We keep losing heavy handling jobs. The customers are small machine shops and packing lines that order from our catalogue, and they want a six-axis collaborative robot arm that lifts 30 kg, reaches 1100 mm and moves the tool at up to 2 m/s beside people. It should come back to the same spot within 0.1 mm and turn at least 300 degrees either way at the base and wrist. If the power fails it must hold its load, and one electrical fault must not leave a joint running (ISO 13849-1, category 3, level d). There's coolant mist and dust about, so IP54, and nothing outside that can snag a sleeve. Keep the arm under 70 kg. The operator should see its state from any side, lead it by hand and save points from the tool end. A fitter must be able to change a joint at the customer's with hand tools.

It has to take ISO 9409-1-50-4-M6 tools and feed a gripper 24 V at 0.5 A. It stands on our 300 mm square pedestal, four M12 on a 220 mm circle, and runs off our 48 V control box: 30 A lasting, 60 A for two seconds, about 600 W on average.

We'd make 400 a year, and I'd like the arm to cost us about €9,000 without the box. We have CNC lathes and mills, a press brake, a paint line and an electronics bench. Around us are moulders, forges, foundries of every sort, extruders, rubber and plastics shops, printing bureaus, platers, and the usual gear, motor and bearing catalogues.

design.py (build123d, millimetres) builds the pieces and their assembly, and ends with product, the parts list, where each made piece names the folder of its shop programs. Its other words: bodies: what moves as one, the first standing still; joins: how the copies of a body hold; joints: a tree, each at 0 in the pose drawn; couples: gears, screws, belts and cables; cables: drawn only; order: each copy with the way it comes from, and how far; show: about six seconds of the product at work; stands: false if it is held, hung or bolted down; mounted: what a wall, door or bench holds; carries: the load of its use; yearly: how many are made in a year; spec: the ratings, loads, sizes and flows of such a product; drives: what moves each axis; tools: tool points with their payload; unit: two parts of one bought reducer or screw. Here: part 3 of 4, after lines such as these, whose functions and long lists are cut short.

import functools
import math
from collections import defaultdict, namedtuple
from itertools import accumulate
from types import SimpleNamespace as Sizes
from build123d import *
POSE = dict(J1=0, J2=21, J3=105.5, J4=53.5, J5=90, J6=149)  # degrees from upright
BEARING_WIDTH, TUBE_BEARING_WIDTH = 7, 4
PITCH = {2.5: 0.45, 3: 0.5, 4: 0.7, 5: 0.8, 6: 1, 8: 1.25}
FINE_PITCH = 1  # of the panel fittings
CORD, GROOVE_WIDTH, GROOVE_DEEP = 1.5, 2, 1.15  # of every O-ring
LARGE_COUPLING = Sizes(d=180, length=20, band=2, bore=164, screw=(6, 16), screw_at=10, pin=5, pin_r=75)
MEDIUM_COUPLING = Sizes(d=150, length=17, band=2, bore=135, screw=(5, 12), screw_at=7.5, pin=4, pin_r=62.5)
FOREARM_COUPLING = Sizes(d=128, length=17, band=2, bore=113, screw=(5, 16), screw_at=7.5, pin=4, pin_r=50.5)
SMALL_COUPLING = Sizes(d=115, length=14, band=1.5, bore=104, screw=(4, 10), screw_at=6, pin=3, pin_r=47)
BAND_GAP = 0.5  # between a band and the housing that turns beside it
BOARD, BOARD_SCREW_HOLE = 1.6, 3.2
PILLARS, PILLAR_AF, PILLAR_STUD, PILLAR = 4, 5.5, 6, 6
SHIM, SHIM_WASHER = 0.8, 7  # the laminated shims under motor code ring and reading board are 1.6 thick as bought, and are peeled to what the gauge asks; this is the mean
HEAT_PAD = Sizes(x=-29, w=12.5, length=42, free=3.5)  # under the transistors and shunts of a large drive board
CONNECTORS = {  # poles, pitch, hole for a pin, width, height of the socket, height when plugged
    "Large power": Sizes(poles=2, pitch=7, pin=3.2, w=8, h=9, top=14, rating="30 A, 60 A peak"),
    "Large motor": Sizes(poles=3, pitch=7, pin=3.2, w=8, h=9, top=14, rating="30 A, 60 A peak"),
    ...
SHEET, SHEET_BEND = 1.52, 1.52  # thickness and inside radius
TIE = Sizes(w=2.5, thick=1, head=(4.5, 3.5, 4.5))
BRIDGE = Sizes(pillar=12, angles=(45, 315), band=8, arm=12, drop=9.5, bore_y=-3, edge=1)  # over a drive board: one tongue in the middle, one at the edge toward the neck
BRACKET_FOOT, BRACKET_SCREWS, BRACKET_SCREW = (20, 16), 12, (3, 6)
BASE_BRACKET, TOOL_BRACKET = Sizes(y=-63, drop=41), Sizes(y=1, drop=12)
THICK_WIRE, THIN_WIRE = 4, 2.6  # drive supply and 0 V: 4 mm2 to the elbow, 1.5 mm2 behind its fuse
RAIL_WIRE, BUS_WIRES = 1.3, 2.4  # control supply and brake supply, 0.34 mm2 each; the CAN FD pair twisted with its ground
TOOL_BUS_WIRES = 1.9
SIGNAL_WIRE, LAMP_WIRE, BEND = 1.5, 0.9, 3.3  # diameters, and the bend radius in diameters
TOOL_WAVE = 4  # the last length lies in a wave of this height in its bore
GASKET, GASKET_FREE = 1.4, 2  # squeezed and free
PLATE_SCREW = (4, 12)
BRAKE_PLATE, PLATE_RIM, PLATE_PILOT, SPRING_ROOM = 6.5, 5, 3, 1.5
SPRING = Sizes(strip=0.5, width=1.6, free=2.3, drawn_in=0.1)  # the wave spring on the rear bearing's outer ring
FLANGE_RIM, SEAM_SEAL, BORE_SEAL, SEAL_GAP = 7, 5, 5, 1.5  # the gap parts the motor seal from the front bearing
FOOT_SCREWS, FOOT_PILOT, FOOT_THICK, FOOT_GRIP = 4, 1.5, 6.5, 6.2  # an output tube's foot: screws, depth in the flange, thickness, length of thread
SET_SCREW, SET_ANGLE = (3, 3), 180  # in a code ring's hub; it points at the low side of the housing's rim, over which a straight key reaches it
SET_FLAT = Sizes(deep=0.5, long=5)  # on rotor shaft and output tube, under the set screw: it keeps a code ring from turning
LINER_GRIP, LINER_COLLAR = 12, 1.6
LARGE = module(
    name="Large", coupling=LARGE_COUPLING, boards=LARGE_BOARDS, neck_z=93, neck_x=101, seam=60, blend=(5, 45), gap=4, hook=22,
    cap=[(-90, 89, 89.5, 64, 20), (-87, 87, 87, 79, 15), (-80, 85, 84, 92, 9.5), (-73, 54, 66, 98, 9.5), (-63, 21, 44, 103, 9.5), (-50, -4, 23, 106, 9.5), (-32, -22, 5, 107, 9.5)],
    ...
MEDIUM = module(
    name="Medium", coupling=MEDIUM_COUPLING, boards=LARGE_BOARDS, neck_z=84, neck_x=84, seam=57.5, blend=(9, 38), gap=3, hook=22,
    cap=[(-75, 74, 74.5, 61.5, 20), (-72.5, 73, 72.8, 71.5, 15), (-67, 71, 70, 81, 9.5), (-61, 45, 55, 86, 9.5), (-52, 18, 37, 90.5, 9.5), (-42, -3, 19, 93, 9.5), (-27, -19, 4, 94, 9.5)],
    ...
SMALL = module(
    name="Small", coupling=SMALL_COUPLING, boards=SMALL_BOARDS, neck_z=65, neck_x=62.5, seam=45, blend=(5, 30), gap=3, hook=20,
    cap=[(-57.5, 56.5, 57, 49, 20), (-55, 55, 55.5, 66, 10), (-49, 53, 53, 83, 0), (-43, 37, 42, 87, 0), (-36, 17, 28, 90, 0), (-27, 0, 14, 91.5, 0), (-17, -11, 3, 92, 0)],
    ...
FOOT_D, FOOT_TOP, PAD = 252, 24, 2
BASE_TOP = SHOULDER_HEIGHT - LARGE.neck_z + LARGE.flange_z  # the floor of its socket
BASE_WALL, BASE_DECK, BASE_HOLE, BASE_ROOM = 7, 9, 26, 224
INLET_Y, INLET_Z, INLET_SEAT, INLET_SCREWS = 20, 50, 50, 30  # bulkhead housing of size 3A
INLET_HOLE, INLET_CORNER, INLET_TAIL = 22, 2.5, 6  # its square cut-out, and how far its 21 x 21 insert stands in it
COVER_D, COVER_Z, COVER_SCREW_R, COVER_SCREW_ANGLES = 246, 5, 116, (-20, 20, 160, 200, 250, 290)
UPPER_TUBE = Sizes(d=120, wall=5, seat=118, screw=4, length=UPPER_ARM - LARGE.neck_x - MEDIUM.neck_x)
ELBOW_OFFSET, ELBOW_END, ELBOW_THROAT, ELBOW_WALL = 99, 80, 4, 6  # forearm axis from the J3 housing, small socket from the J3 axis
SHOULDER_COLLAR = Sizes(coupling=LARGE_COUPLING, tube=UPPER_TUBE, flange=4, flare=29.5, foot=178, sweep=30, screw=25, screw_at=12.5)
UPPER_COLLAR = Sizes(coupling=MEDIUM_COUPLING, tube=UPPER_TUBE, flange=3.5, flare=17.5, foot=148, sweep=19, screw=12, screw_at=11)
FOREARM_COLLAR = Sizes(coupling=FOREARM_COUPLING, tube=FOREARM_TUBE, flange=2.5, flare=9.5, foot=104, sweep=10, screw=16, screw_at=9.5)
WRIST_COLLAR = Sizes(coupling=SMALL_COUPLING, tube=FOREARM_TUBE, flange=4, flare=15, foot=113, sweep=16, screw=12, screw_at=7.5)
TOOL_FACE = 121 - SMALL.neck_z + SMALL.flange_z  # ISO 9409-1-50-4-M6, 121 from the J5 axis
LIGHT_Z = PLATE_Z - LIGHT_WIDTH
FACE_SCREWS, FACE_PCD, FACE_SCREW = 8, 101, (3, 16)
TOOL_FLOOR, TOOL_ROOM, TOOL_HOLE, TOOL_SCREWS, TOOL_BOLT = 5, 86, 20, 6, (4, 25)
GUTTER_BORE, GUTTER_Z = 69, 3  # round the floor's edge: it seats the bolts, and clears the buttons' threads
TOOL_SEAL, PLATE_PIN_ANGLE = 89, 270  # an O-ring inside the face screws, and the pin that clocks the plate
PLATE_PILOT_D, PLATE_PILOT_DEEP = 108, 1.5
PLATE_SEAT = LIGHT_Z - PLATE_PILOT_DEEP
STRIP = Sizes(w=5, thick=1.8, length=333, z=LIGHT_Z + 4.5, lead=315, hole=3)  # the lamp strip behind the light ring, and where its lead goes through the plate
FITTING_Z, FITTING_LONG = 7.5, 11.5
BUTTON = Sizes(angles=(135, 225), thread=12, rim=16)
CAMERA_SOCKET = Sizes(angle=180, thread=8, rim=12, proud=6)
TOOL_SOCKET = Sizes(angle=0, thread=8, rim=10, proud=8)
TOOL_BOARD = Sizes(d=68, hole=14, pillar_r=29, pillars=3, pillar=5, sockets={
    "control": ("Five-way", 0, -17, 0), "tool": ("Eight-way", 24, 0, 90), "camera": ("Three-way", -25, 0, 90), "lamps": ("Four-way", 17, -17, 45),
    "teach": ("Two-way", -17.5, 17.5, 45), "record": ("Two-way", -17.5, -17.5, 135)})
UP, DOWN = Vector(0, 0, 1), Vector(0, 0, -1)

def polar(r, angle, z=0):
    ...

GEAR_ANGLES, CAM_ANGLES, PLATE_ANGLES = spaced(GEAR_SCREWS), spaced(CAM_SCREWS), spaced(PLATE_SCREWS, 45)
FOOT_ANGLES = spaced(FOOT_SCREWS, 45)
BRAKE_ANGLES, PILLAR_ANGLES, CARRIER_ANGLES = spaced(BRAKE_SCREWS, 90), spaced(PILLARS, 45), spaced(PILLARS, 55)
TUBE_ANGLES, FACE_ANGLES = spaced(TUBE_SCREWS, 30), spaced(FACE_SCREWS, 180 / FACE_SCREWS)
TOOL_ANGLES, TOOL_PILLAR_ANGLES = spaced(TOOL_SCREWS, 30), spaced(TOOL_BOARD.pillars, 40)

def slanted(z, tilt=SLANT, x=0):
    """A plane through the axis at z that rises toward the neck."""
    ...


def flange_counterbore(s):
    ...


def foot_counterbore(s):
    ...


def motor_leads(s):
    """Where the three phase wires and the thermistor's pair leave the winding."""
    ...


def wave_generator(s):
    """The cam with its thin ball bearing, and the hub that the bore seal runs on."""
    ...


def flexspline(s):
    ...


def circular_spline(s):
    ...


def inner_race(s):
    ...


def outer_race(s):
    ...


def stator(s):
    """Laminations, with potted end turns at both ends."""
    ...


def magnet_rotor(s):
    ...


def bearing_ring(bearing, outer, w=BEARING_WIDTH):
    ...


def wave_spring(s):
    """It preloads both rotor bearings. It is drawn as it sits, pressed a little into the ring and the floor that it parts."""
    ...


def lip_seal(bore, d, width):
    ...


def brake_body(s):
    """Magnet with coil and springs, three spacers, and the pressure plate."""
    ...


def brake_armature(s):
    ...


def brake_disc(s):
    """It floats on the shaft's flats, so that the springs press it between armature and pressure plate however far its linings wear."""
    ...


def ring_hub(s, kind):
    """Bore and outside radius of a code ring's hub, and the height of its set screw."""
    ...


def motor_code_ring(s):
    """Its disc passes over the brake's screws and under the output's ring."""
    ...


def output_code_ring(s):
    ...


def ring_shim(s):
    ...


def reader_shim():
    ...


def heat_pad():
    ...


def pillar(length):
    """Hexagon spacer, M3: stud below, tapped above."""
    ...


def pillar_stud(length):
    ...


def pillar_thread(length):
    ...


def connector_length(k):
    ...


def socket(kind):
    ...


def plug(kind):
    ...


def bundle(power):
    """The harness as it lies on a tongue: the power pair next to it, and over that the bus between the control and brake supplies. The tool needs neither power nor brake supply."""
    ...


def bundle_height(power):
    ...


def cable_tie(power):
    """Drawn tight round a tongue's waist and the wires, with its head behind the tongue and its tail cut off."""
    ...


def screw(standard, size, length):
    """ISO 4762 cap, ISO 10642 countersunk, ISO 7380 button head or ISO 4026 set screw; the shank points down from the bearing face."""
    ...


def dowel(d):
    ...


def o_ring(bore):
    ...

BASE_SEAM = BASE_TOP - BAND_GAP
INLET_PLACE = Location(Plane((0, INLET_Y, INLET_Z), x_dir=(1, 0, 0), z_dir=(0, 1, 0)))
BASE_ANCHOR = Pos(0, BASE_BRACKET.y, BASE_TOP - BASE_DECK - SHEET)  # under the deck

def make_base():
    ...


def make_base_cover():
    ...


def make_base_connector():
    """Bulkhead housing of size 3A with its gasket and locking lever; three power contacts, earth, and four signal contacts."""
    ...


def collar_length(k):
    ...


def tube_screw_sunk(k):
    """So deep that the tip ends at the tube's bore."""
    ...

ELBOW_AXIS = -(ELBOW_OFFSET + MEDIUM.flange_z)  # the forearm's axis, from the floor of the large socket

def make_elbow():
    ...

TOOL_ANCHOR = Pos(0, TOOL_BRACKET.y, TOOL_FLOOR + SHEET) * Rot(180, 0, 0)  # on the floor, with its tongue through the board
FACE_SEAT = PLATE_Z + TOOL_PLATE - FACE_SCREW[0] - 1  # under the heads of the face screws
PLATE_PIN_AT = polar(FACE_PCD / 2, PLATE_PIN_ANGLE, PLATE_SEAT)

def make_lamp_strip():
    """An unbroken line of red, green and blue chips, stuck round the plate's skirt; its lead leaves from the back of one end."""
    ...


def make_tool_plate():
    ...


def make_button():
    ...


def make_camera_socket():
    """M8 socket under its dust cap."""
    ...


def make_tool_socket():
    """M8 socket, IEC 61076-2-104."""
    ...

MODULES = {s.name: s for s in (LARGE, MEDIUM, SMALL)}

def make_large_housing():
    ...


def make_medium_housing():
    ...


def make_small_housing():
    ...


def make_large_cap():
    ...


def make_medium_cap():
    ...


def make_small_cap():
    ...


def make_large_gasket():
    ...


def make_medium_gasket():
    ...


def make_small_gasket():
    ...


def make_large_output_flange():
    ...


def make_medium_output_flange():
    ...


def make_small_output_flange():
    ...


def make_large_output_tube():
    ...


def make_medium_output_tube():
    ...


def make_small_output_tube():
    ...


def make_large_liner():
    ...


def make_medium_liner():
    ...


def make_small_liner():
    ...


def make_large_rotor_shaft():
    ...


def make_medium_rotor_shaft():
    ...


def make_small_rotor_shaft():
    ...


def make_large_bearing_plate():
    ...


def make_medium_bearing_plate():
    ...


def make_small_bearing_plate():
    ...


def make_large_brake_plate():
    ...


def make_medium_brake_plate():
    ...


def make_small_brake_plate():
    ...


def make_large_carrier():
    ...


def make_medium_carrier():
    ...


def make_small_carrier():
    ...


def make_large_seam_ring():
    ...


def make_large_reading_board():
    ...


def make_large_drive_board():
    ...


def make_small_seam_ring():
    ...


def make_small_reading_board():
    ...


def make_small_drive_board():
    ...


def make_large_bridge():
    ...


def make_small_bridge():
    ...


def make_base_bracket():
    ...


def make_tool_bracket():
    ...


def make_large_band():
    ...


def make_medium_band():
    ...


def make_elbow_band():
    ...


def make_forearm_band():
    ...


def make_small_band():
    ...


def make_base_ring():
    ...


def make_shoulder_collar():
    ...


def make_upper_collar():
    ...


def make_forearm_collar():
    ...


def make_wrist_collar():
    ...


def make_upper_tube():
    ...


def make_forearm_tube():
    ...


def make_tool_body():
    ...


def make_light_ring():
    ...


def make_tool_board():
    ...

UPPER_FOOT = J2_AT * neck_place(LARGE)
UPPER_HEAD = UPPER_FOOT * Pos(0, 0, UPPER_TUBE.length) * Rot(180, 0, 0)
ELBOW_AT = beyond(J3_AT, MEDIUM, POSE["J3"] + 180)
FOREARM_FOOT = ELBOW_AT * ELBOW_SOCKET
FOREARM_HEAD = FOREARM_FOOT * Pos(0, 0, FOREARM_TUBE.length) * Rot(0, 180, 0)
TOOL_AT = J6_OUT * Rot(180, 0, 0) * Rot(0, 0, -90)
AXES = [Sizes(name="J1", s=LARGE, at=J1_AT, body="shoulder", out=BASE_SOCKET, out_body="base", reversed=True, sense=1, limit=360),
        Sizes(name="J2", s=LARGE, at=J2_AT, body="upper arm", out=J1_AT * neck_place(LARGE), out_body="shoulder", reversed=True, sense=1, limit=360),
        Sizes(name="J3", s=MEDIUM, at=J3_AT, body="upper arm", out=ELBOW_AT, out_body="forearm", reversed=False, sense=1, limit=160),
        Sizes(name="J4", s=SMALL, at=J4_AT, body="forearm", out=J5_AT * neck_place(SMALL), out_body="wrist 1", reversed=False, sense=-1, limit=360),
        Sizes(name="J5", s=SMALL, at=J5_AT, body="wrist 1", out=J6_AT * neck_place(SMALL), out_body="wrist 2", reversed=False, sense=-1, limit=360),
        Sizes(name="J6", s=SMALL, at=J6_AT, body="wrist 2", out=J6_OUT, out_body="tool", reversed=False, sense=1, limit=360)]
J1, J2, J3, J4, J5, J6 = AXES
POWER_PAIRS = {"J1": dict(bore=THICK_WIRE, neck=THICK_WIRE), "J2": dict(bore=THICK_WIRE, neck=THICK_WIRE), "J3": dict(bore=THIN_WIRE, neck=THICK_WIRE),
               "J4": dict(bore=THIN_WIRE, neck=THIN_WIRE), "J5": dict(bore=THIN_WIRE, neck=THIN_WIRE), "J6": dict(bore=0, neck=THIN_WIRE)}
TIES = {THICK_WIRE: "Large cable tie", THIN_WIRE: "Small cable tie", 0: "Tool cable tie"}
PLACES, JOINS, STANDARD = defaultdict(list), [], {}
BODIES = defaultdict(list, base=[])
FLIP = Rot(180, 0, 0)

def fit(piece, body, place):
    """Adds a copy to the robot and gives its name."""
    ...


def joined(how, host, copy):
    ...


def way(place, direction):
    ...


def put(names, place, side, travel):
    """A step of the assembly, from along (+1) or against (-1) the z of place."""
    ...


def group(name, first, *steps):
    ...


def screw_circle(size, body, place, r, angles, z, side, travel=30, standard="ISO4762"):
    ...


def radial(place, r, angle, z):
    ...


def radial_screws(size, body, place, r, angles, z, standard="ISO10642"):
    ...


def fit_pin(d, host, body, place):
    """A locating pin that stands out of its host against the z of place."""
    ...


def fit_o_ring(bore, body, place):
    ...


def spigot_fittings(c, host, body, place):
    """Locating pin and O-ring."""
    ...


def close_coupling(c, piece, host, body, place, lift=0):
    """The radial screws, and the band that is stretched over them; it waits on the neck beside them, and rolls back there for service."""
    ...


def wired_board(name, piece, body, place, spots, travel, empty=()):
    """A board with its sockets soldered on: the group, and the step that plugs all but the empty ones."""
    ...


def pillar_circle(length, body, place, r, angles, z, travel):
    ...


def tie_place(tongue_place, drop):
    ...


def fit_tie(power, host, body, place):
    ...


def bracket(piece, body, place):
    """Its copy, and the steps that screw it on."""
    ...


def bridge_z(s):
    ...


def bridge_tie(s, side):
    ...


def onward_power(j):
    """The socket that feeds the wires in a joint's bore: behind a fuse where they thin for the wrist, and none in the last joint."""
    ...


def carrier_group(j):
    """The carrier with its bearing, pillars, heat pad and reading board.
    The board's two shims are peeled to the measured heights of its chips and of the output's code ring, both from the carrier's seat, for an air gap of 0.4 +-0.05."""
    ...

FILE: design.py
def joint_module(j):
    """Fits one joint, and gives the group that builds it on the bench."""
    s, b, at, spin, deep = j.s, j.s.boards, j.at, f"{j.name} rotor", j.s.d
    turning, quarter = j.out * Pos(0, 0, -s.flange_z), 360 / FOOT_SCREWS
    # The output tube's foot fits four ways round; it goes in with its flat nearest to the low side of the rim.
    tube_at = turning * Rot(0, 0, -quarter * round((at.inverse() * turning).orientation.Z / quarter))

    def fixed(piece, z=0):
        return fit(f"{s.name} {piece}", j.body, at * Pos(0, 0, z))

    def spinning(piece):
        return fit(f"{s.name} {piece}", spin, at)

    def driven(piece):
        return fit(f"{s.name} {piece}", j.out_body, turning)

    def bearing(kind, z):
        place = at * Pos(0, 0, z)
        return [joined("press", shaft, fit(f"Bearing {kind[0]} inner ring", spin, place)), fit(f"Bearing {kind[0]} outer ring", j.body, place)]

    def clamped_ring(kind, body, place):
        """Its set screw bears on a flat; with the rings off, brake and output flange come away for service."""
        (_, hub, z), name = ring_hub(s, kind), f"{j.name} {kind} code ring"
        ring, screwed = fit(f"{s.name} {kind} code ring", body, place), radial_screws(SET_SCREW, body, place, hub - SET_FLAT.deep, [SET_ANGLE], z, "ISO4026")
        if kind == "motor":  # the rotor shaft's flat is open to its end, so the screw goes on with the ring
            return [group(name, ring, *screwed), put(f"@{name}", at, 1, s.r)]
        return [put(ring, at, 1, s.r), *screwed]

    j.housing, shaft, plate, flange = fixed("housing"), spinning("rotor shaft"), fixed("bearing plate"), fit(f"{s.name} output flange", j.out_body, j.out)
    # The stator is shrunk in with retaining compound, which keeps its hold when the housing is hot
    j.stator, j.rotor = joined("press", j.housing, fixed("stator")), joined("glue", shaft, spinning("magnet rotor"))
    j.cam, j.cup = spinning("wave generator"), fixed("flexspline")
    front, rear = bearing(s.front, s.shoulder_z - BEARING_WIDTH), bearing(s.rear, s.rear_bearing_z)
    # The front bearing takes the gear's thrust both ways: its outer ring is bonded, and its inner ring pressed on with retaining compound
    joined("glue", plate, front[1])
    motor_seal = fit(f"{s.name} motor seal", j.body, at * Pos(0, 0, s.seal_z) * FLIP)  # open toward the gear's grease
    tube, spline = fit(f"{s.name} output tube", j.out_body, tube_at), driven("circular spline")
    j.mesh = [j.cam, j.cup if j.reversed else spline]
    empty = {"bore power", "wrist power"} - {onward_power(j)}
    drive, j.plugs = wired_board(f"{j.name} drive board", f"{b.name} drive board", j.body, at * Pos(0, 0, s.drive_z), b.sockets, 40, empty)
    pin, spigot_ring = spigot_fittings(s.coupling, flange, j.out_body, j.out)
    steps = [
        put(j.stator, at, -1, deep),
        put(fixed("brake plate"), at, 1, deep),
        screw_circle(PLATE_SCREW, j.body, at, s.plate_screw_r, PLATE_ANGLES, s.carrier_z, 1, s.r),
        put(fixed("wave spring", s.rear_bearing_z + BEARING_WIDTH), at, -1, deep),
        group(spin, shaft, put(j.rotor, at, 1, deep), put(front, at, -1, s.r), put(rear, at, 1, s.r)),
        put(f"@{spin}", at, -1, 1.2 * deep),
        group(f"{j.name} bearing plate", plate, put(joined("press", plate, motor_seal), at, 1, 20),
              put(fit_o_ring(s.hat_o_ring, j.body, at * Pos(0, 0, s.plate_z + GROOVE_DEEP / 2)), at, -1, 25)),
        put(f"@{j.name} bearing plate", at, -1, s.r),
        put([j.cup, fixed("outer race"), driven("inner race"), spline, j.cam], at, -1, s.r),
        screw_circle(s.cam_screw, spin, at, s.cam_r, CAM_ANGLES, s.cam_z, -1),
        # The gear's screws are tightened in stages while the rotor is turned, so that gear and bearing plate settle on one centre.
        screw_circle(s.gear_screw, j.body, at, s.gear_pcd / 2, GEAR_ANGLES, s.race_z, -1),
        put(joined("press", j.housing, fixed("seam seal")), at, -1, 25),  # home on its shoulder, so that the flange can't push it further
        # Seal and pin are pressed into the bare flange, on an anvil, so that no force goes through the gear's bearing.
        group(f"{j.name} output", flange, put(joined("press", flange, fit(f"{s.name} bore seal", j.out_body, turning * Pos(0, 0, s.ring_z - BORE_SEAL))), at, 1, 40), pin,
              put(fit_o_ring(s.spline_o_ring, j.out_body, turning * Pos(0, 0, s.ring_z - GROOVE_DEEP / 2)), at, 1, 40),
              put(tube, at, 1, 40), screw_circle(s.foot_screw, j.out_body, j.out, s.foot_pcd / 2, FOOT_ANGLES, foot_counterbore(s), -1)),
        put(f"@{j.name} output", at, -1, 1.3 * deep),
        screw_circle(s.ring_screw, j.out_body, j.out, s.ring_pcd / 2, [a for a in GEAR_ANGLES if j is not J6 or a % 60], flange_counterbore(s), -1),
        *([] if j in (J1, J3) else [put(fit(f"{s.name} seam ring", j.out_body, turning * Pos(0, 0, -s.gap)), at, -1, 40)]),
        spigot_ring,
        put([fixed("brake"), fixed("brake armature"), spinning("brake disc")], at, 1, s.r + 20),
        screw_circle(s.brake_screw, j.body, at, s.brake_screw_r, BRAKE_ANGLES, s.brake_end, 1, s.r),
        # Both shoulders are gauged from the carrier's seat, and the shim is peeled so that the two rings' tracks come into one plane within 0.05.
        put(spinning("ring shim"), at, 1, s.r), *clamped_ring("motor", spin, at), *clamped_ring("output", j.out_body, tube_at),
        carrier_group(j), put(f"@{j.name} carrier", at, 1, s.r + 20),
        screw_circle(s.carrier_screw, j.body, at, b.carrier.screw_r, CARRIER_ANGLES, s.pillar_z, 1),
        put(joined("press", tube, driven("liner")), at, 1, s.r),
        drive, put(f"@{j.name} drive board", at, 1, s.r),
        screw_circle((3, 6), j.body, at, b.pillar_r, [a for a in PILLAR_ANGLES if a not in BRIDGE.angles], s.drive_z + BOARD, 1),
        pillar_circle(BRIDGE.pillar, j.body, at, b.pillar_r, BRIDGE.angles, s.drive_z + BOARD, s.r)]
    return group(f"{j.name} module", j.housing, *steps)


def close_module(j):
    """The plugs, the bridge with its ties, and the cap with its gasket, once the harness is through. Each length is tied at a mark, with its joint at zero, which sets its slack."""
    s = j.s
    bridge = fit(f"{s.boards.name} bridge", j.body, j.at * Pos(0, 0, bridge_z(s)))
    lid = joined("snap", j.housing, fit(f"{s.name} cap", j.body, j.at))
    seal = joined("glue", lid, fit(f"{s.name} gasket", j.body, j.at * slanted(s.seam_z - GASKET).location))
    return [j.plugs, put(bridge, j.at, 1, s.r), screw_circle(BRACKET_SCREW, j.body, j.at, s.boards.pillar_r, BRIDGE.angles, bridge_z(s) + SHEET, 1, standard="ISO7380"),
            *(fit_tie(power, bridge, j.body, j.at * bridge_tie(s, side)) for side, power in POWER_PAIRS[j.name].items()),
            group(f"{j.name} cap", lid, put(seal, j.at, -1, s.r)), put(f"@{j.name} cap", j.at, 1, s.r)]


def link(name, body, piece, *ends):
    """A tube with a collar bonded on each end; the screws go in wet with the same epoxy, which seals them."""
    tube, steps = fit(piece, body, ends[0][2]), []
    for collar_piece, k, place in ends:
        copy = joined("glue", tube, fit(collar_piece, body, place))
        steps += [put(copy, place, -1, collar_length(k) + 5), *radial_screws((k.tube.screw, k.screw), body, place, k.coupling.bore / 2 - tube_screw_sunk(k), TUBE_ANGLES, k.screw_at),
                  *spigot_fittings(k.coupling, copy, body, place)]
    return group(name, tube, *steps)


def tool_head():
    at, b = TOOL_AT, TOOL_BOARD
    fittings = [("Button", a) for a in BUTTON.angles] + [("Camera socket", CAMERA_SOCKET.angle), ("Tool socket", TOOL_SOCKET.angle)]
    plate = fit("Tool plate", "tool", at)
    strip = {"put": [joined("glue", plate, fit("Lamp strip", "tool", at))], "in_place": "wound"}  # its lead is potted in the plate's hole
    board, plugs = wired_board("tool board", "Tool board", "tool", at * Pos(0, 0, TOOL_FLOOR + b.pillar), b.sockets, 25)
    tongue_copy, anchored = bracket("Tool bracket", "tool", at * TOOL_ANCHOR)
    return [put(fit("Tool body", "tool", at), at, 1, 30), *anchored,
            screw_circle(TOOL_BOLT, "tool", at, SMALL.ring_pcd / 2, TOOL_ANGLES, GUTTER_Z, 1),
            *(put(fit(piece, "tool", radial(at, SMALL.r, a, FITTING_Z)), radial(at, SMALL.r, a, FITTING_Z), 1, 20) for piece, a in fittings),
            pillar_circle(b.pillar, "tool", at, b.pillar_r, TOOL_PILLAR_ANGLES, TOOL_FLOOR, 30),
            board, put("@tool board", at, 1, 30),
            screw_circle((3, 5), "tool", at, b.pillar_r, TOOL_PILLAR_ANGLES, TOOL_FLOOR + b.pillar + BOARD, 1), plugs,
            fit_tie(0, tongue_copy, "tool", at * tie_place(TOOL_ANCHOR, TOOL_BRACKET.drop)),
            put(fit("Light ring", "tool", at * Pos(0, 0, LIGHT_Z)), at, 1, 20),
            put(fit_o_ring(TOOL_SEAL, "tool", at * Pos(0, 0, PLATE_SEAT - GROOVE_DEEP / 2)), at, 1, 20),
            group("tool plate", plate, strip, fit_pin(SMALL_COUPLING.pin, plate, "tool", at * Pos(PLATE_PIN_AT))), put("@tool plate", at, 1, 20),
            screw_circle(FACE_SCREW, "tool", at, FACE_PCD / 2, FACE_ANGLES, FACE_SEAT, 1)]


def whole_robot():
    """From the base up."""
    base = fit("Base", "base", Pos())
    modules = [joint_module(j) for j in AXES]
    elbow = fit("Elbow", "forearm", ELBOW_AT)
    tongue_copy, anchored = bracket("Base bracket", "base", BASE_ANCHOR)
    return [
        group("base", base, put(fit("Base connector", "base", INLET_PLACE), INLET_PLACE, 1, FOOT_D / 2),
              screw_circle((3, 10), "base", INLET_PLACE, INLET_SCREWS / 2, (0, 180), 3.5, 1, FOOT_D / 2),
              *anchored, fit_tie(THICK_WIRE, tongue_copy, "base", tie_place(BASE_ANCHOR, BASE_BRACKET.drop)),
              put(joined("glue", base, fit("Base cover", "base", Pos(0, 0, COVER_Z - SHEET))), Pos(), -1, 20),  # bedded in neutral-curing (alkoxy) silicone sealant
              screw_circle((4, 8), "base", Pos(), COVER_SCREW_R, COVER_SCREW_ANGLES, COVER_Z - SHEET, -1, standard="ISO7380")),
        {"put": ["@base"]},
        put(fit("Base ring", "base", Pos(0, 0, BASE_SEAM)), Pos(), 1, 40),
        modules[0], put("@J1 module", J1.out, 1, 40), *close_coupling(LARGE_COUPLING, "Large band", base, "base", J1.out, LARGE.gap - BAND_GAP),
        modules[1], put("@J2 module", J2.out, 1, 40), *close_coupling(LARGE_COUPLING, "Large band", J1.housing, "shoulder", J2.out),
        link("upper link", "upper arm", "Upper tube", ("Shoulder collar", SHOULDER_COLLAR, UPPER_FOOT), ("Upper collar", UPPER_COLLAR, UPPER_HEAD)),
        put("@upper link", UPPER_FOOT, 1, 40), *close_coupling(LARGE_COUPLING, "Large band", J2.housing, "upper arm", UPPER_FOOT),
        modules[2], put("@J3 module", UPPER_HEAD, -1, 40), *close_coupling(MEDIUM_COUPLING, "Medium band", J3.housing, "upper arm", UPPER_HEAD),
        put(elbow, ELBOW_AT, -1, 40), *close_coupling(MEDIUM_COUPLING, "Elbow band", elbow, "forearm", ELBOW_AT),
        link("forearm link", "forearm", "Forearm tube", ("Forearm collar", FOREARM_COLLAR, FOREARM_FOOT), ("Wrist collar", WRIST_COLLAR, FOREARM_HEAD)),
        put("@forearm link", FOREARM_FOOT, 1, 30), *close_coupling(FOREARM_COUPLING, "Forearm band", elbow, "forearm", FOREARM_FOOT),
        modules[3], put("@J4 module", FOREARM_HEAD, -1, 30), *close_coupling(SMALL_COUPLING, "Small band", J4.housing, "forearm", FOREARM_HEAD),
        modules[4], put("@J5 module", J4.out, -1, 30), *close_coupling(SMALL_COUPLING, "Small band", J5.housing, "wrist 1", J4.out),
        modules[5], put("@J6 module", J5.out, -1, 30), *close_coupling(SMALL_COUPLING, "Small band", J6.housing, "wrist 2", J5.out),
        *tool_head(),
        *(step for j in AXES for step in close_module(j))]


ORDER = whole_robot()

# ================================================================ the harness
PHASES = ("yellow rubber", "green rubber", "blue rubber")

def lay(body, place, corners, radius):
    """Points and directions along straight runs with round corners, of the given radius or what the shortest run leaves."""
    corners, plane = [Vector(c) for c in corners], Plane(place)
    runs = [(b - a).normalized() for a, b in zip(corners, corners[1:])]
    halves = [math.radians(before.get_angle(after)) / 2 for before, after in zip(runs, runs[1:])]
    needs = [0, *map(math.tan, halves), 0]
    radius = min([radius, *((b - a).length / (m + n) for a, b, m, n in zip(corners, corners[1:], needs, needs[1:]) if m + n > 0.01)])
    marks = [(corners[0], runs[0])]
    for corner, before, after, half in zip(corners[1:], runs, runs[1:], halves):
        if half > 0.002:
            reach = radius * math.tan(half)
            crown = corner + (after - before).normalized() * (radius / math.cos(half) - radius)
            marks += [(corner - before * reach, before), *[(crown, (before + after).normalized())] * (half > 0.5), (corner + after * reach, after)]
    marks.append((corners[-1], runs[-1]))
    marks = [m for m, last in zip(marks, [None] + marks) if not last or (m[0] - last[0]).length > 0.5]
    return [[body, [round(v, 2) for v in plane.from_local_coords(p)], way(place, d)] for p, d in marks]


def backward(run):
    return [[body, point, [-v for v in direction]] for body, point, direction in run[::-1]]


def pole(spot, z, k=None):
    """Where a wire leaves a plug: at pole k, or a whole cable in the middle."""
    kind, x, y, angle = spot
    c = CONNECTORS[kind]
    return Vector(x, y, z + BOARD + c.top) + polar(0 if k is None else (k - (c.poles - 1) / 2) * c.pitch, angle)


def on_tongue(tie, out, across=0):
    return (tie * Pos(across, out)).position


def to_tie(body, place, start, tie, w, top, radius):
    """A wire from its plug, over an arch, and down to its place in a tie."""
    end = on_tongue(tie, w.out, w.across)
    return lay(body, place, [start, (start.X, start.Y, top), (end.X, end.Y, top), end], radius)


def to_bridge(j, side, w):
    """At the neck the thin wires arch over the power pair, at the bore under it. The bundle climbs the neck's tongue and goes down the bore's, so its sides change places."""
    s, power = j.s, POWER_PAIRS[j.name][side]
    spot = s.boards.sockets[onward_power(j) if (side, w.socket) == ("bore", "power") else f"{side} {w.socket}"]
    start, radius = pole(spot, s.drive_z, w.pole), BEND * (w.d if w.socket == "power" else BUS_WIRES)
    top = max(start.Z, bridge_z(s) - SHEET_BEND) + radius
    if (side, w.socket) == ("neck", "control"):
        top = pole(s.boards.sockets["neck power"], s.drive_z).Z + BEND * power + (power + BUS_WIRES) / 2 + 0.5
    return to_tie(j.body, j.at, start, bridge_tie(s, side), w._replace(across=-w.across) if side == "neck" else w, top, radius)


def bundle_bend(power):
    return BEND * max(power, BUS_WIRES) + bundle_height(power) / 2


def through_bore(j):
    """The bundle's middle line from its tie down the hollow shaft. It is free to wind up from there to the next tie, beyond the joint."""
    s, power = j.s, POWER_PAIRS[j.name]["bore"]
    start, wave = on_tongue(bridge_tie(s, "bore"), bundle_height(power) / 2), TOOL_WAVE * (j is J6)
    stations = [(0, s.tube_end - LINER_GRIP), (wave, 0.6 * s.tube_end), (-wave, 0.3 * s.tube_end), (0, s.ring_z + bundle_bend(power))]
    marks = [lay(j.body, j.at, [p, p + DOWN * 2], 0)[0] for p in [start, *(Vector(x, 0, z) for x, z in stations)]]
    return marks[:3] + [[j.out_body, *mark[1:]] for mark in marks[3:]]


def through_neck(j):
    """The bundle's middle line from its tie through the window, and in a slack bow round the side of the motor's frame to the neck's coupling."""
    s, power = j.s, POWER_PAIRS[j.name]["neck"]
    start, behind, bow, radius = on_tongue(bridge_tie(s, "neck"), bundle_height(power) / 2), (s.frame_d / 2 + s.neck_x) / 2, s.r / 2, bundle_bend(power)
    return lay(j.body, j.at, [start, (start.X, 0, s.floor_z), ((start.X + behind) / 2, bow, s.neck_z + 0.8 * bow), (behind, bow, s.neck_z), (behind, 0, s.neck_z), (behind + radius, 0, s.neck_z)], radius)


def wound(middle, power, first, last=None):
    """The wires of a bundle along its middle line. first and last: the way that the bundle faces at its ends; the twist between them is spread evenly."""
    ways, outs = [Vector(d) for _, _, d in middle], [Vector(first)]
    for before, after in zip(ways, ways[1:]):
        outs.append(outs[-1] - (before + after) * (outs[-1].dot(after) / (1 + before.dot(after))))
    twist = outs[-1].get_signed_angle(Vector(last), ways[-1]) if last else 0
    lengths = [0, *accumulate(math.dist(a[1], b[1]) for a, b in zip(middle, middle[1:]))]
    outs = [out.rotate(Axis((0, 0, 0), d), twist * length / lengths[-1]) for out, d, length in zip(outs, ways, lengths)]
    high = bundle_height(power) / 2
    return [[[body, [round(v, 2) for v in Vector(point) + d.cross(out) * w.across + out * (w.out - high)], direction] for (body, point, direction), d, out in zip(middle, ways, outs)]
            for w in bundle(power)]


def facing(place):
    return way(place, Vector(0, 1, 0))


def harness():
    """Seven lengths, from the base connector to the tool board, each tied at both ends."""
    cables = []

    def length(power, runs):
        cables.extend({"d": w.d, "finish": w.finish, "through": run} for w, run in zip(bundle(power), runs))

    def from_bore(j, onward, last):
        power = POWER_PAIRS[j.name]["bore"]
        runs = wound(through_bore(j) + onward, power, facing(j.at * bridge_tie(j.s, "bore")), last)
        return [to_bridge(j, "bore", w) + run[1:] for w, run in zip(bundle(power), runs)]

    def across_joint(j, following, between=()):
        power = POWER_PAIRS[j.name]["bore"]
        runs = from_bore(j, [*between, *backward(through_neck(following))], facing(following.at * bridge_tie(following.s, "neck")))
        length(power, [run + backward(to_bridge(following, "neck", w))[1:] for w, run in zip(bundle(power), runs)])

    # In the base the bundle swings aside under the deck, which is its slack.
    tie, radius = tie_place(BASE_ANCHOR, BASE_BRACKET.drop), bundle_bend(THICK_WIRE)
    held, under = on_tongue(tie, bundle_height(THICK_WIRE) / 2), BASE_TOP - BASE_DECK - radius
    runs = from_bore(J1, lay("base", Pos(), [(0, 0, BASE_TOP), (0, 0, under), (0, held.Y, under), held], radius), facing(tie))
    tails = wound(lay("base", Pos(), [held, (0, held.Y, INLET_Z), (0, INLET_Y - INLET_TAIL, INLET_Z)], radius), THICK_WIRE, facing(tie))
    length(THICK_WIRE, [run + tail[1:] for run, tail in zip(runs, tails)])
    across_joint(J2, J1)
    # In the upper tube nothing twists, and the wires lie loose.
    lower, upper = ([backward(to_bridge(j, "neck", w))[1:] for w in bundle(THICK_WIRE)] for j in (J2, J3))
    rising, falling = ([backward(run) for run in wound(backward(through_neck(j)), THICK_WIRE, way(j.at, UP), facing(j.at * bridge_tie(j.s, "neck")))] for j in (J2, J3))
    loose = [lay("upper arm", UPPER_FOOT, [(2 * THICK_WIRE * (k - 2), 0, z) for z in (UPPER_TUBE.length / 2, UPPER_TUBE.length)], 0)[:1] for k in range(len(lower))]
    length(THICK_WIRE, [backward(a) + b + c + backward(d) + e for a, b, c, d, e in zip(lower, rising, loose, falling, upper)])
    across_joint(J3, J4, lay("forearm", ELBOW_AT, [(0, 0, -10), (0, 0, ELBOW_AXIS), (ELBOW_END, 0, ELBOW_AXIS)], FOREARM_COUPLING.d / 2))
    across_joint(J4, J5)
    across_joint(J5, J6)
    tie, spot = tie_place(TOOL_ANCHOR, TOOL_BRACKET.drop), TOOL_BOARD.sockets["control"]
    held, radius = on_tongue(tie, bundle_height(0) / 2), BEND * TOOL_BUS_WIRES
    runs = from_bore(J6, lay("tool", TOOL_AT, [(0, held.Y, 0), held], 0), facing(TOOL_AT * tie))
    ends = [pole(spot, TOOL_FLOOR + TOOL_BOARD.pillar, w.pole) for w in bundle(0)]
    length(0, [run + backward(to_tie("tool", TOOL_AT, end, tie, w, end.Z + radius, radius))[1:] for w, run, end in zip(bundle(0), runs, ends)])
    return cables


def lead(body, place, d, finish, corners, end, over=0):
    """A wire that rises from its last corner, passes over the parts of its board, and turns down into its plug."""
    last, top = Vector(corners[-1]), max(end.Z + BEND * d, over + d)
    return {"d": d, "finish": finish, "through": lay(body, place, [*corners, (last.X, last.Y, top), (end.X, end.Y, top), end], BEND * d)}


def joint_leads(j):
    """Three phases, the winding's thermistor, the brake's pair, and the reading board's cable; all leave by the carrier's windows."""
    s, spots = j.s, j.s.boards.sockets
    beside, cables = s.boards.d / 2 + 2.5, []
    ends = [*(pole(spots["motor"], s.drive_z, k) for k in range(3)), pole(spots["winding"], s.drive_z)]
    for k, (start, end) in enumerate(zip(motor_leads(s), ends)):
        y, d, finish = (end.Y, s.phase_wire, PHASES[k]) if k < 3 else (2 * start.Y, SIGNAL_WIRE, "grey rubber")
        corners = [start + UP * (s.iron_z + s.iron + s.turns), start + UP * (s.brake_z + 5), (-beside, y, s.reader_z - 7)]
        cables.append(lead(j.body, j.at, d, finish, corners, end, s.drive_z + BOARD + s.boards.capacitor_high))
    for end in (pole(spots["brake"], s.drive_z, k) for k in (0, 1)):
        corners = [(end.X, -y, s.brake_z + 4) for y in (math.sqrt(s.brake_d ** 2 / 4 - end.X ** 2), beside)]
        cables.append(lead(j.body, j.at, SIGNAL_WIRE, "white rubber", corners, end))
    end = pole(spots["encoder"], s.drive_z)
    under = s.reader_z - CONNECTORS["Eight-way"].top
    corners = [(0, end.Y, under), (0, end.Y, under - BEND * SIGNAL_WIRE), (0, -beside, under - BEND * SIGNAL_WIRE)]
    return cables + [lead(j.body, j.at, SIGNAL_WIRE, "grey rubber", corners, end)]


def tool_leads():
    """A pair of wires for each button and for the camera's socket, an eight-core cable for the tool's, and four wires for the lamp strip."""
    cables, z = [], TOOL_FLOOR + TOOL_BOARD.pillar
    for name, angle in zip(("teach", "record", "camera", "tool"), (*BUTTON.angles, CAMERA_SOCKET.angle, TOOL_SOCKET.angle)):
        spot = TOOL_BOARD.sockets[name]
        for end in (pole(spot, z, k) for k in ([None] if name == "tool" else [0, 1])):
            corners = [polar(r, angle, FITTING_Z) + end - pole(spot, z) for r in (SMALL.r - FITTING_LONG, TOOL_BOARD.d / 2 + 4)]
            cables.append(lead("tool", TOOL_AT, SIGNAL_WIRE, "grey rubber", corners, end))
    for k, (across, high) in enumerate(((-1, -1), (-1, 1), (1, 1), (1, -1))):  # two by two through the plate
        end, shift = pole(TOOL_BOARD.sockets["lamps"], z, k), polar(across, STRIP.lead + 90, high) * 0.55 * LAMP_WIRE
        corners = [*(polar(r, STRIP.lead, STRIP.z) + shift for r in (PLATE_PILOT_D / 2, TOOL_ROOM / 2 - 2)), (end.X, end.Y, STRIP.z + shift.Z), end]
        cables.append({"d": LAMP_WIRE, "finish": "grey rubber", "through": lay("tool", TOOL_AT, corners, BEND * LAMP_WIRE)})
    return cables


# ================================================================ list of pieces
PAINT, SEAM_GREY, BLACK = "#a9b6c4", "#b4b2b0 plastic", "#262628 anodised"


def made(names, material, finish):
    return {name: {"folder": name.lower().replace(" ", "_"), "material": material, "finish": finish} for name in names}


def each_size(piece, sizes=MODULES):
    return [f"{name} {piece}" for name in sizes]


def bought(name, material, finish, grams, **more):
    return {"bought": name, "material": material, "finish": finish, "grams": grams, **more}


def thread(male, d, start, end, pitch=None):
    return {"male": male, "d": d, "pitch": pitch or PITCH[d], "from": list(start), "to": list(end)}


def bought_ring(s, kind, k, grams):
    bore, hub, z = ring_hub(s, kind)
    name = f"magnetic nonius code ring {2 * bore:g}x{k.d} on a set-screw hub, {k.pairs}/{k.pairs - 1} pole pairs, for {k.chip}"
    return bought(name, "stainless steel 430", "dark grey plastic", grams, threads=[thread(False, SET_SCREW[0], polar(hub, SET_ANGLE, z), polar(bore, SET_ANGLE, z))])


def bought_for(s):
    """The catalogue units of one size of joint."""
    g, seal = s.grams, lambda *size: bought("rotary lip seal %gx%gx%g NBR, rubber-covered steel case" % size, "rubber NBR", "black rubber", round(size[1] * size[2] / 50))
    gear = f"strain wave reducer, hat type with sealed crossed roller bearing, size {s.gear_size}, {s.ratio}:1"
    motor, brake = f"frameless brushless motor {s.stator_d} mm, 48 V, {s.torque} N m, {s.rpm} rpm, {s.amps} A, with thermistor", f"hollow spring-applied brake 48 V, {s.brake}"
    spring = f"wave spring washer for a {s.rear[2]} mm bearing, {s.spring_waves} waves of {SPRING.width}x{SPRING.strip} strip, {SPRING.free} free, {s.preload} N at {SPRING_ROOM}"
    taps = [thread(False, s.ring_screw[0], polar(s.ring_pcd / 2, a, s.ring_z), polar(s.ring_pcd / 2, a, s.race_z - 1)) for a in GEAR_ANGLES]
    units = {
        "wave generator": bought(gear, "bearing steel 100Cr6", "steel", g["cam"]), "flexspline": bought(gear, "alloy steel 42CrMo4", "steel", g["cup"]),
        "circular spline": bought(gear, "ductile iron", "blackened steel", g["ring"], threads=taps),
        "inner race": bought(gear, "bearing steel 100Cr6", "steel", g["inner"]), "outer race": bought(gear, "bearing steel 100Cr6", "steel", g["outer"]),
        "stator": bought(motor, "mild steel S235", "copper", g["stator"]), "magnet rotor": bought(motor, "mild steel S235", "blackened steel", g["rotor"]),
        "brake": bought(brake, "mild steel S235", "zinc steel", g["brake"]), "brake armature": bought(brake, "mild steel S235", "blackened steel", g["armature"]),
        "brake disc": bought(brake, "mild steel S235", "brown plastic", g["disc"]),
        "motor code ring": bought_ring(s, "motor", s.boards.motor_ring, g["motor_ring"]), "output code ring": bought_ring(s, "output", s.boards.output_ring, g["output_ring"]),
        "ring shim": bought(f"laminated shim ring {s.ring_seat}x{2 * ring_hub(s, 'motor')[1]:g}, peeled in steps of 0.05", "stainless steel 304", "stainless steel", round(s.ring_seat / 15, 1)),
        "wave spring": bought(spring, "spring steel", "blackened steel", round(s.rear[2] / 53, 1), flexible=True),
        "motor seal": seal(s.nose_d, s.seal_d, BEARING_WIDTH), "bore seal": seal(*s.bore_seal, BORE_SEAL),
        "seam seal": seal(s.coupling.bore, s.seam_seal, SEAM_SEAL)}  # of thin section, as strain-wave gears have them
    rings = {f"Bearing {name} {ring} ring": bought(f"ball bearing {name}-2RS {bore}x{d}x{width}", "bearing steel 100Cr6", "steel", round(d * width * share))
             for (name, bore, d), width, shares in ((s.front, BEARING_WIDTH, (0.05, 0.04)), (s.rear, BEARING_WIDTH, (0.05, 0.04)), (s.tail, TUBE_BEARING_WIDTH, (0.03, 0.025)))
             for ring, share in zip(("inner", "outer"), shares)}
    return {f"{s.name} {name}": unit for name, unit in units.items()} | rings


def panel_fitting(name, k, finish, grams):
    return bought(name, "brass C360", finish, grams, threads=[thread(True, k.thread, (0, 0, (k.thread - k.rim) / 2), (0, 0, -FITTING_LONG), FINE_PITCH)])


PIECES = {
    **made(["Base", "Elbow", *each_size("housing")], "aluminium A356", f"{PAINT} paint"),
    **made(["Shoulder collar", "Upper collar", "Forearm collar", "Wrist collar"], "aluminium 6061-T6", f"{PAINT} paint"),
    **made(["Upper tube", "Forearm tube", *each_size("bearing plate"), *each_size("brake plate"), *each_size("carrier")], "aluminium 6061-T6", "aluminium"),
    **made(["Base cover", "Large bridge", "Small bridge", "Base bracket", "Tool bracket"], "aluminium 5052-H32", "aluminium"),
    **made(each_size("cap"), "PC-ABS", f"{PAINT} plastic"),
    **made(each_size("gasket"), "foam", "grey rubber"),
    **made(each_size("band", [*MODULES, "Elbow", "Forearm"]), "rubber EPDM", f"{PAINT} plastic"),
    **made(["Base ring", "Large seam ring", "Small seam ring"], "acetal (POM)", SEAM_GREY),
    **made(each_size("liner"), "acetal (POM)", "white plastic"),
    **made(each_size("output flange") + each_size("output tube"), "aluminium 7075-T6", "aluminium"),
    **made(each_size("rotor shaft"), "alloy steel 42CrMo4", "steel"),
    **made([f"{size} {kind} board" for size in ("Large", "Small") for kind in ("reading", "drive")] + ["Tool board"], "FR4", "green plastic"),
    **made(["Tool body", "Tool plate"], "aluminium 6061-T6", BLACK),
    **made(["Light ring"], "PC", "#10e4f0 plastic"),
    **bought_for(LARGE), **bought_for(MEDIUM), **bought_for(SMALL),
    **{f"Pillar {n}": bought(f"hexagon spacer M3x{n}, male-female, stud {pillar_stud(n)} long", "brass C360", "brass", round(n / 5, 1),
                             threads=[thread(True, 3, (0, 0, 0), (0, 0, -pillar_stud(n))), thread(False, 3, (0, 0, n), (0, 0, n - pillar_thread(n)))])
       for n in (PILLAR, BRIDGE.pillar, TOOL_BOARD.pillar)},
    **{name: bought(f"cable tie {TIE.w}x100, heat-stabilised", "PA6", "black plastic", 0.2) for name in TIES.values()},
    "Reader shim": bought(f"laminated shim washer {BOARD_SCREW_HOLE}x{SHIM_WASHER}, peeled in steps of 0.05", "stainless steel 304", "stainless steel", 0.2),
    **{f"{kind} {half}": bought(f"keyed latching {k.poles}-pole {half}, {k.pitch} mm pitch, {k.rating}", "PA6", "#e0b020 plastic" if k.pitch > 3 else "white plastic", round(connector_length(k) * k.w * k.h / 700, 1))
       for kind, k in CONNECTORS.items() for half in ("socket", "plug")},
    "Base connector": bought("bulkhead connector size 3A, 3 poles 40 A, 4 poles 10 A and earth, with gasket, IP65", "zinc", "grey paint", 70),
    "Heat pad": bought(f"soft thermal gap pad {HEAT_PAD.w}x{HEAT_PAD.length}x{HEAT_PAD.free}, 6 W/mK, insulating, adhesive on one side", "silicone", "grey rubber", 6),
    "Lamp strip": bought(f"flexible RGB COB LED strip {STRIP.w}x{STRIP.length}, 24 V 3 W, IP65, self-adhesive", "silicone", "white plastic", 5),
    "Button": panel_fitting("push button M12x1, 24 V, IP65", BUTTON, "white plastic", 6),
    "Camera socket": panel_fitting("M8 panel socket with dust cap, 24 V", CAMERA_SOCKET, "white plastic", 6),
    "Tool socket": panel_fitting("M8 panel socket, 8 poles, 24 V 0.6 A", TOOL_SOCKET, "dark grey paint", 6),
    **{piece: {"bought": name} for piece, name in STANDARD.items()},
}


def hinge(name, on, moves, j, sense, **more):
    return {"name": name, "type": "hinge", "on": on, "moves": moves, "at": list(j.at.position), "axis": way(j.at, UP * sense), **more}


def copies(piece, shape):
    return [place * shape for place in PLACES[piece]]


if __name__ == "__main__":
    assembly = Compound(children=[
        *copies("Base", make_base()),  # Base
        *copies("Elbow", make_elbow()),  # Elbow
        *copies("Large housing", make_large_housing()),  # Large housing
        *copies("Medium housing", make_medium_housing()),  # Medium housing
        *copies("Small housing", make_small_housing()),  # Small housing
        *copies("Shoulder collar", make_shoulder_collar()),  # Shoulder collar
        *copies("Upper collar", make_upper_collar()),  # Upper collar
        *copies("Forearm collar", make_forearm_collar()),  # Forearm collar
        *copies("Wrist collar", make_wrist_collar()),  # Wrist collar
        *copies("Upper tube", make_upper_tube()),  # Upper tube
        *copies("Forearm tube", make_forearm_tube()),  # Forearm tube
        *copies("Large bearing plate", make_large_bearing_plate()),  # Large bearing plate
        *copies("Medium bearing plate", make_medium_bearing_plate()),  # Medium bearing plate
        *copies("Small bearing plate", make_small_bearing_plate()),  # Small bearing plate
        *copies("Large brake plate", make_large_brake_plate()),  # Large brake plate
        *copies("Medium brake plate", make_medium_brake_plate()),  # Medium brake plate
        *copies("Small brake plate", make_small_brake_plate()),  # Small brake plate
        *copies("Large carrier", make_large_carrier()),  # Large carrier
        *copies("Medium carrier", make_medium_carrier()),  # Medium carrier
        *copies("Small carrier", make_small_carrier()),  # Small carrier
        *copies("Base cover", make_base_cover()),  # Base cover
        *copies("Large bridge", make_large_bridge()),  # Large bridge
        *copies("Small bridge", make_small_bridge()),  # Small bridge
        *copies("Base bracket", make_base_bracket()),  # Base bracket
        *copies("Tool bracket", make_tool_bracket()),  # Tool bracket
        *copies("Large cap", make_large_cap()),  # Large cap
        *copies("Medium cap", make_medium_cap()),  # Medium cap
        *copies("Small cap", make_small_cap()),  # Small cap
        *copies("Large gasket", make_large_gasket()),  # Large gasket
        *copies("Medium gasket", make_medium_gasket()),  # Medium gasket
        *copies("Small gasket", make_small_gasket()),  # Small gasket
        *copies("Large band", make_large_band()),  # Large band
        *copies("Medium band", make_medium_band()),  # Medium band
        *copies("Small band", make_small_band()),  # Small band
        *copies("Elbow band", make_elbow_band()),  # Elbow band
        *copies("Forearm band", make_forearm_band()),  # Forearm band
        *copies("Base ring", make_base_ring()),  # Base ring
        *copies("Large seam ring", make_large_seam_ring()),  # Large seam ring
        *copies("Small seam ring", make_small_seam_ring()),  # Small seam ring
        *copies("Large liner", make_large_liner()),  # Large liner
        *copies("Medium liner", make_medium_liner()),  # Medium liner
        *copies("Small liner", make_small_liner()),  # Small liner
        *copies("Large output flange", make_large_output_flange()),  # Large output flange
        *copies("Medium output flange", make_medium_output_flange()),  # Medium output flange
        *copies("Small output flange", make_small_output_flange()),  # Small output flange
        *copies("Large output tube", make_large_output_tube()),  # Large output tube
        *copies("Medium output tube", make_medium_output_tube()),  # Medium output tube
        *copies("Small output tube", make_small_output_tube()),  # Small output tube
        *copies("Large rotor shaft", make_large_rotor_shaft()),  # Large rotor shaft
        *copies("Medium rotor shaft", make_medium_rotor_shaft()),  # Medium rotor shaft
        *copies("Small rotor shaft", make_small_rotor_shaft()),  # Small rotor shaft
        *copies("Large reading board", make_large_reading_board()),  # Large reading board
        *copies("Large drive board", make_large_drive_board()),  # Large drive board
        *copies("Small reading board", make_small_reading_board()),  # Small reading board
        *copies("Small drive board", make_small_drive_board()),  # Small drive board
        *copies("Tool board", make_tool_board()),  # Tool board
        *copies("Tool body", make_tool_body()),  # Tool body
        *copies("Tool plate", make_tool_plate()),  # Tool plate
        *copies("Light ring", make_light_ring()),  # Light ring
        *copies("Large wave generator", wave_generator(LARGE)),  # Large wave generator
        *copies("Large flexspline", flexspline(LARGE)),  # Large flexspline
        *copies("Large circular spline", circular_spline(LARGE)),  # Large circular spline
        *copies("Large inner race", inner_race(LARGE)),  # Large inner race
        *copies("Large outer race", outer_race(LARGE)),  # Large outer race
        *copies("Large stator", stator(LARGE)),  # Large stator
        *copies("Large magnet rotor", magnet_rotor(LARGE)),  # Large magnet rotor
        *copies("Large brake", brake_body(LARGE)),  # Large brake
        *copies("Large brake armature", brake_armature(LARGE)),  # Large brake armature
        *copies("Large brake disc", brake_disc(LARGE)),  # Large brake disc
        *copies("Large motor code ring", motor_code_ring(LARGE)),  # Large motor code ring
        *copies("Large output code ring", output_code_ring(LARGE)),  # Large output code ring
        *copies("Large ring shim", ring_shim(LARGE)),  # Large ring shim
        *copies("Large wave spring", wave_spring(LARGE)),  # Large wave spring
        *copies("Large motor seal", lip_seal(LARGE.nose_d, LARGE.seal_d, BEARING_WIDTH)),  # Large motor seal
        *copies("Large bore seal", lip_seal(*LARGE.bore_seal, BORE_SEAL)),  # Large bore seal
        *copies("Large seam seal", lip_seal(LARGE.coupling.bore, LARGE.seam_seal, SEAM_SEAL)),  # Large seam seal
        *copies("Bearing 6810 inner ring", bearing_ring(LARGE.front, outer=False)),  # Bearing 6810 inner ring
        *copies("Bearing 6810 outer ring", bearing_ring(LARGE.front, outer=True)),  # Bearing 6810 outer ring
        *copies("Bearing 6809 inner ring", bearing_ring(MEDIUM.front, outer=False)),  # Bearing 6809 inner ring
        *copies("Bearing 6809 outer ring", bearing_ring(MEDIUM.front, outer=True)),  # Bearing 6809 outer ring
        *copies("Medium wave generator", wave_generator(MEDIUM)),  # Medium wave generator
        *copies("Medium flexspline", flexspline(MEDIUM)),  # Medium flexspline
        *copies("Medium circular spline", circular_spline(MEDIUM)),  # Medium circular spline
        *copies("Medium inner race", inner_race(MEDIUM)),  # Medium inner race
        *copies("Medium outer race", outer_race(MEDIUM)),  # Medium outer race
        *copies("Medium stator", stator(MEDIUM)),  # Medium stator
        *copies("Medium magnet rotor", magnet_rotor(MEDIUM)),  # Medium magnet rotor
        *copies("Medium brake", brake_body(MEDIUM)),  # Medium brake
        *copies("Medium brake armature", brake_armature(MEDIUM)),  # Medium brake armature
        *copies("Medium brake disc", brake_disc(MEDIUM)),  # Medium brake disc
        *copies("Medium motor code ring", motor_code_ring(MEDIUM)),  # Medium motor code ring
        *copies("Medium output code ring", output_code_ring(MEDIUM)),  # Medium output code ring
        *copies("Medium ring shim", ring_shim(MEDIUM)),  # Medium ring shim
        *copies("Medium wave spring", wave_spring(MEDIUM)),  # Medium wave spring
        *copies("Medium motor seal", lip_seal(MEDIUM.nose_d, MEDIUM.seal_d, BEARING_WIDTH)),  # Medium motor seal
        *copies("Medium bore seal", lip_seal(*MEDIUM.bore_seal, BORE_SEAL)),  # Medium bore seal
        *copies("Medium seam seal", lip_seal(MEDIUM.coupling.bore, MEDIUM.seam_seal, SEAM_SEAL)),  # Medium seam seal
        *copies("Bearing 6808 inner ring", bearing_ring(MEDIUM.rear, outer=False)),  # Bearing 6808 inner ring
        *copies("Bearing 6808 outer ring", bearing_ring(MEDIUM.rear, outer=True)),  # Bearing 6808 outer ring
        *copies("Small wave generator", wave_generator(SMALL)),  # Small wave generator
        *copies("Small flexspline", flexspline(SMALL)),  # Small flexspline
        *copies("Small circular spline", circular_spline(SMALL)),  # Small circular spline
        *copies("Small inner race", inner_race(SMALL)),  # Small inner race
        *copies("Small outer race", outer_race(SMALL)),  # Small outer race
        *copies("Small stator", stator(SMALL)),  # Small stator
        *copies("Small magnet rotor", magnet_rotor(SMALL)),  # Small magnet rotor
        *copies("Small brake", brake_body(SMALL)),  # Small brake
        *copies("Small brake armature", brake_armature(SMALL)),  # Small brake armature
        *copies("Small brake disc", brake_disc(SMALL)),  # Small brake disc
        *copies("Small motor code ring", motor_code_ring(SMALL)),  # Small motor code ring
        *copies("Small output code ring", output_code_ring(SMALL)),  # Small output code ring
        *copies("Small ring shim", ring_shim(SMALL)),  # Small ring shim
        *copies("Small wave spring", wave_spring(SMALL)),  # Small wave spring
        *copies("Small motor seal", lip_seal(SMALL.nose_d, SMALL.seal_d, BEARING_WIDTH)),  # Small motor seal
        *copies("Small bore seal", lip_seal(*SMALL.bore_seal, BORE_SEAL)),  # Small bore seal
        *copies("Small seam seal", lip_seal(SMALL.coupling.bore, SMALL.seam_seal, SEAM_SEAL)),  # Small seam seal
        *copies("Bearing 6807 inner ring", bearing_ring(SMALL.front, outer=False)),  # Bearing 6807 inner ring
        *copies("Bearing 6807 outer ring", bearing_ring(SMALL.front, outer=True)),  # Bearing 6807 outer ring
        *copies("Bearing 6806 inner ring", bearing_ring(SMALL.rear, outer=False)),  # Bearing 6806 inner ring
        *copies("Bearing 6806 outer ring", bearing_ring(SMALL.rear, outer=True)),  # Bearing 6806 outer ring
        *copies("Bearing 6706 inner ring", bearing_ring(LARGE.tail, outer=False, w=TUBE_BEARING_WIDTH)),  # Bearing 6706 inner ring
        *copies("Bearing 6706 outer ring", bearing_ring(LARGE.tail, outer=True, w=TUBE_BEARING_WIDTH)),  # Bearing 6706 outer ring
        *copies("Bearing 6705 inner ring", bearing_ring(MEDIUM.tail, outer=False, w=TUBE_BEARING_WIDTH)),  # Bearing 6705 inner ring
        *copies("Bearing 6705 outer ring", bearing_ring(MEDIUM.tail, outer=True, w=TUBE_BEARING_WIDTH)),  # Bearing 6705 outer ring
        *copies("Bearing 6704 inner ring", bearing_ring(SMALL.tail, outer=False, w=TUBE_BEARING_WIDTH)),  # Bearing 6704 inner ring
        *copies("Bearing 6704 outer ring", bearing_ring(SMALL.tail, outer=True, w=TUBE_BEARING_WIDTH)),  # Bearing 6704 outer ring
        *copies("Heat pad", heat_pad()),  # Heat pad
        *copies("Reader shim", reader_shim()),  # Reader shim
        *copies("Large cable tie", cable_tie(THICK_WIRE)),  # Large cable tie
        *copies("Small cable tie", cable_tie(THIN_WIRE)),  # Small cable tie
        *copies("Tool cable tie", cable_tie(0)),  # Tool cable tie
        *copies("Pillar 12", pillar(12)),  # Pillar 12
        *copies("Pillar 6", pillar(6)),  # Pillar 6
        *copies("Pillar 5", pillar(5)),  # Pillar 5
        *copies("Large power socket", socket("Large power")),  # Large power socket
        *copies("Large power plug", plug("Large power")),  # Large power plug
        *copies("Large motor socket", socket("Large motor")),  # Large motor socket
        *copies("Large motor plug", plug("Large motor")),  # Large motor plug
        *copies("Small power socket", socket("Small power")),  # Small power socket
        *copies("Small power plug", plug("Small power")),  # Small power plug
        *copies("Small motor socket", socket("Small motor")),  # Small motor socket
        *copies("Small motor plug", plug("Small motor")),  # Small motor plug
        *copies("Two-way socket", socket("Two-way")),  # Two-way socket
        *copies("Two-way plug", plug("Two-way")),  # Two-way plug
        *copies("Three-way socket", socket("Three-way")),  # Three-way socket
        *copies("Three-way plug", plug("Three-way")),  # Three-way plug
        *copies("Four-way socket", socket("Four-way")),  # Four-way socket
        *copies("Four-way plug", plug("Four-way")),  # Four-way plug
        *copies("Five-way socket", socket("Five-way")),  # Five-way socket
        *copies("Five-way plug", plug("Five-way")),  # Five-way plug
        *copies("Eight-way socket", socket("Eight-way")),  # Eight-way socket
        *copies("Eight-way plug", plug("Eight-way")),  # Eight-way plug
        *copies("Base connector", make_base_connector()),  # Base connector
        *copies("Lamp strip", make_lamp_strip()),  # Lamp strip
        *copies("Button", make_button()),  # Button
        *copies("Camera socket", make_camera_socket()),  # Camera socket
        *copies("Tool socket", make_tool_socket()),  # Tool socket
        *copies("Button screw M3x6", screw("ISO7380", 3, 6)),  # Button screw M3x6
        *copies("Button screw M4x8", screw("ISO7380", 4, 8)),  # Button screw M4x8
        *copies("Cap screw M2.5x8", screw("ISO4762", 2.5, 8)),  # Cap screw M2.5x8
        *copies("Cap screw M3x10", screw("ISO4762", 3, 10)),  # Cap screw M3x10
        *copies("Cap screw M3x16", screw("ISO4762", 3, 16)),  # Cap screw M3x16
        *copies("Cap screw M3x25", screw("ISO4762", 3, 25)),  # Cap screw M3x25
        *copies("Cap screw M3x40", screw("ISO4762", 3, 40)),  # Cap screw M3x40
        *copies("Cap screw M3x45", screw("ISO4762", 3, 45)),  # Cap screw M3x45
        *copies("Cap screw M3x50", screw("ISO4762", 3, 50)),  # Cap screw M3x50
        *copies("Cap screw M3x5", screw("ISO4762", 3, 5)),  # Cap screw M3x5
        *copies("Cap screw M3x6", screw("ISO4762", 3, 6)),  # Cap screw M3x6
        *copies("Cap screw M3x8", screw("ISO4762", 3, 8)),  # Cap screw M3x8
        *copies("Cap screw M4x12", screw("ISO4762", 4, 12)),  # Cap screw M4x12
        *copies("Cap screw M4x16", screw("ISO4762", 4, 16)),  # Cap screw M4x16
        *copies("Cap screw M4x25", screw("ISO4762", 4, 25)),  # Cap screw M4x25
        *copies("Cap screw M4x30", screw("ISO4762", 4, 30)),  # Cap screw M4x30
        *copies("Cap screw M5x40", screw("ISO4762", 5, 40)),  # Cap screw M5x40
        *copies("Cap screw M6x20", screw("ISO4762", 6, 20)),  # Cap screw M6x20
        *copies("Cap screw M6x50", screw("ISO4762", 6, 50)),  # Cap screw M6x50
        *copies("Cap screw M8x20", screw("ISO4762", 8, 20)),  # Cap screw M8x20
        *copies("Countersunk screw M3x12", screw("ISO10642", 3, 12)),  # Countersunk screw M3x12
        *copies("Countersunk screw M3x16", screw("ISO10642", 3, 16)),  # Countersunk screw M3x16
        *copies("Countersunk screw M4x10", screw("ISO10642", 4, 10)),  # Countersunk screw M4x10
        *copies("Countersunk screw M4x12", screw("ISO10642", 4, 12)),  # Countersunk screw M4x12
        *copies("Countersunk screw M4x25", screw("ISO10642", 4, 25)),  # Countersunk screw M4x25
        *copies("Countersunk screw M5x12", screw("ISO10642", 5, 12)),  # Countersunk screw M5x12
        *copies("Countersunk screw M5x16", screw("ISO10642", 5, 16)),  # Countersunk screw M5x16
        *copies("Countersunk screw M6x16", screw("ISO10642", 6, 16)),  # Countersunk screw M6x16
        *copies("Set screw M3x3", screw("ISO4026", 3, 3)),  # Set screw M3x3
        *copies("O ring 100", o_ring(100)),  # O ring 100
        *copies("O ring 109", o_ring(109)),  # O ring 109
        *copies("O ring 131", o_ring(131)),  # O ring 131
        *copies("O ring 160", o_ring(160)),  # O ring 160
        *copies("O ring 66", o_ring(66)),  # O ring 66
        *copies("O ring 85", o_ring(85)),  # O ring 85
        *copies("O ring 105", o_ring(105)),  # O ring 105
        *copies("O ring 91", o_ring(91)),  # O ring 91
        *copies("O ring 118", o_ring(118)),  # O ring 118
        *copies("O ring 140", o_ring(140)),  # O ring 140
        *copies("O ring 89", o_ring(89)),  # O ring 89
        *copies("Pin 3", dowel(3)),  # Pin 3
        *copies("Pin 4", dowel(4)),  # Pin 4
        *copies("Pin 5", dowel(5)),  # Pin 5
    ])

product = {
    "name": "Six-axis collaborative robot arm, 30 kg, 1100 mm",
    "yearly": 400,
    "pieces": PIECES,
    "bodies": dict(BODIES),
    # Every screw, pillar and panel fitting goes in with medium-strength thread locker, which also seals those that pass through a wall
    "joins": JOINS,

    # The ranges are each axis's own; the controller keeps the links off each other and off the floor.
    "joints": [*(hinge(j.name, *(j.body, j.out_body)[::-1 if j.reversed else 1], j, j.sense, range=[-j.limit - POSE[j.name], j.limit - POSE[j.name]]) for j in AXES),
               *(hinge(f"{j.name} rotor", j.body, f"{j.name} rotor", j, 1) for j in AXES)],
    # The flexspline is fixed and the circular spline is the output, which adds one to the gear's ratio.
    "couples": [{"follows": f"{j.name} rotor", "drive": j.name, "ratio": (j.s.ratio + 1) * j.sense * (-1 if j.reversed else 1), "between": j.mesh, "unit": True} for j in AXES],
    # Rated torque is the motor's through the gear, or the gear's own limit where that is less; peak is the gear's repeated peak.
    "drives": [{"joint": j.name, "by": [j.stator, j.rotor], "rated": j.s.rated, "peak": j.s.peak, "speed": j.s.speed, "brake": True} for j in AXES],
    # The 30 kg may have their centre up to 70 mm off the tool face; further out the elbow gear's limit asks for less.
    "tools": [{"on": "Tool plate-1", "at": list((TOOL_AT * Pos(0, 0, TOOL_FACE)).position), "payload_kg": 30}],
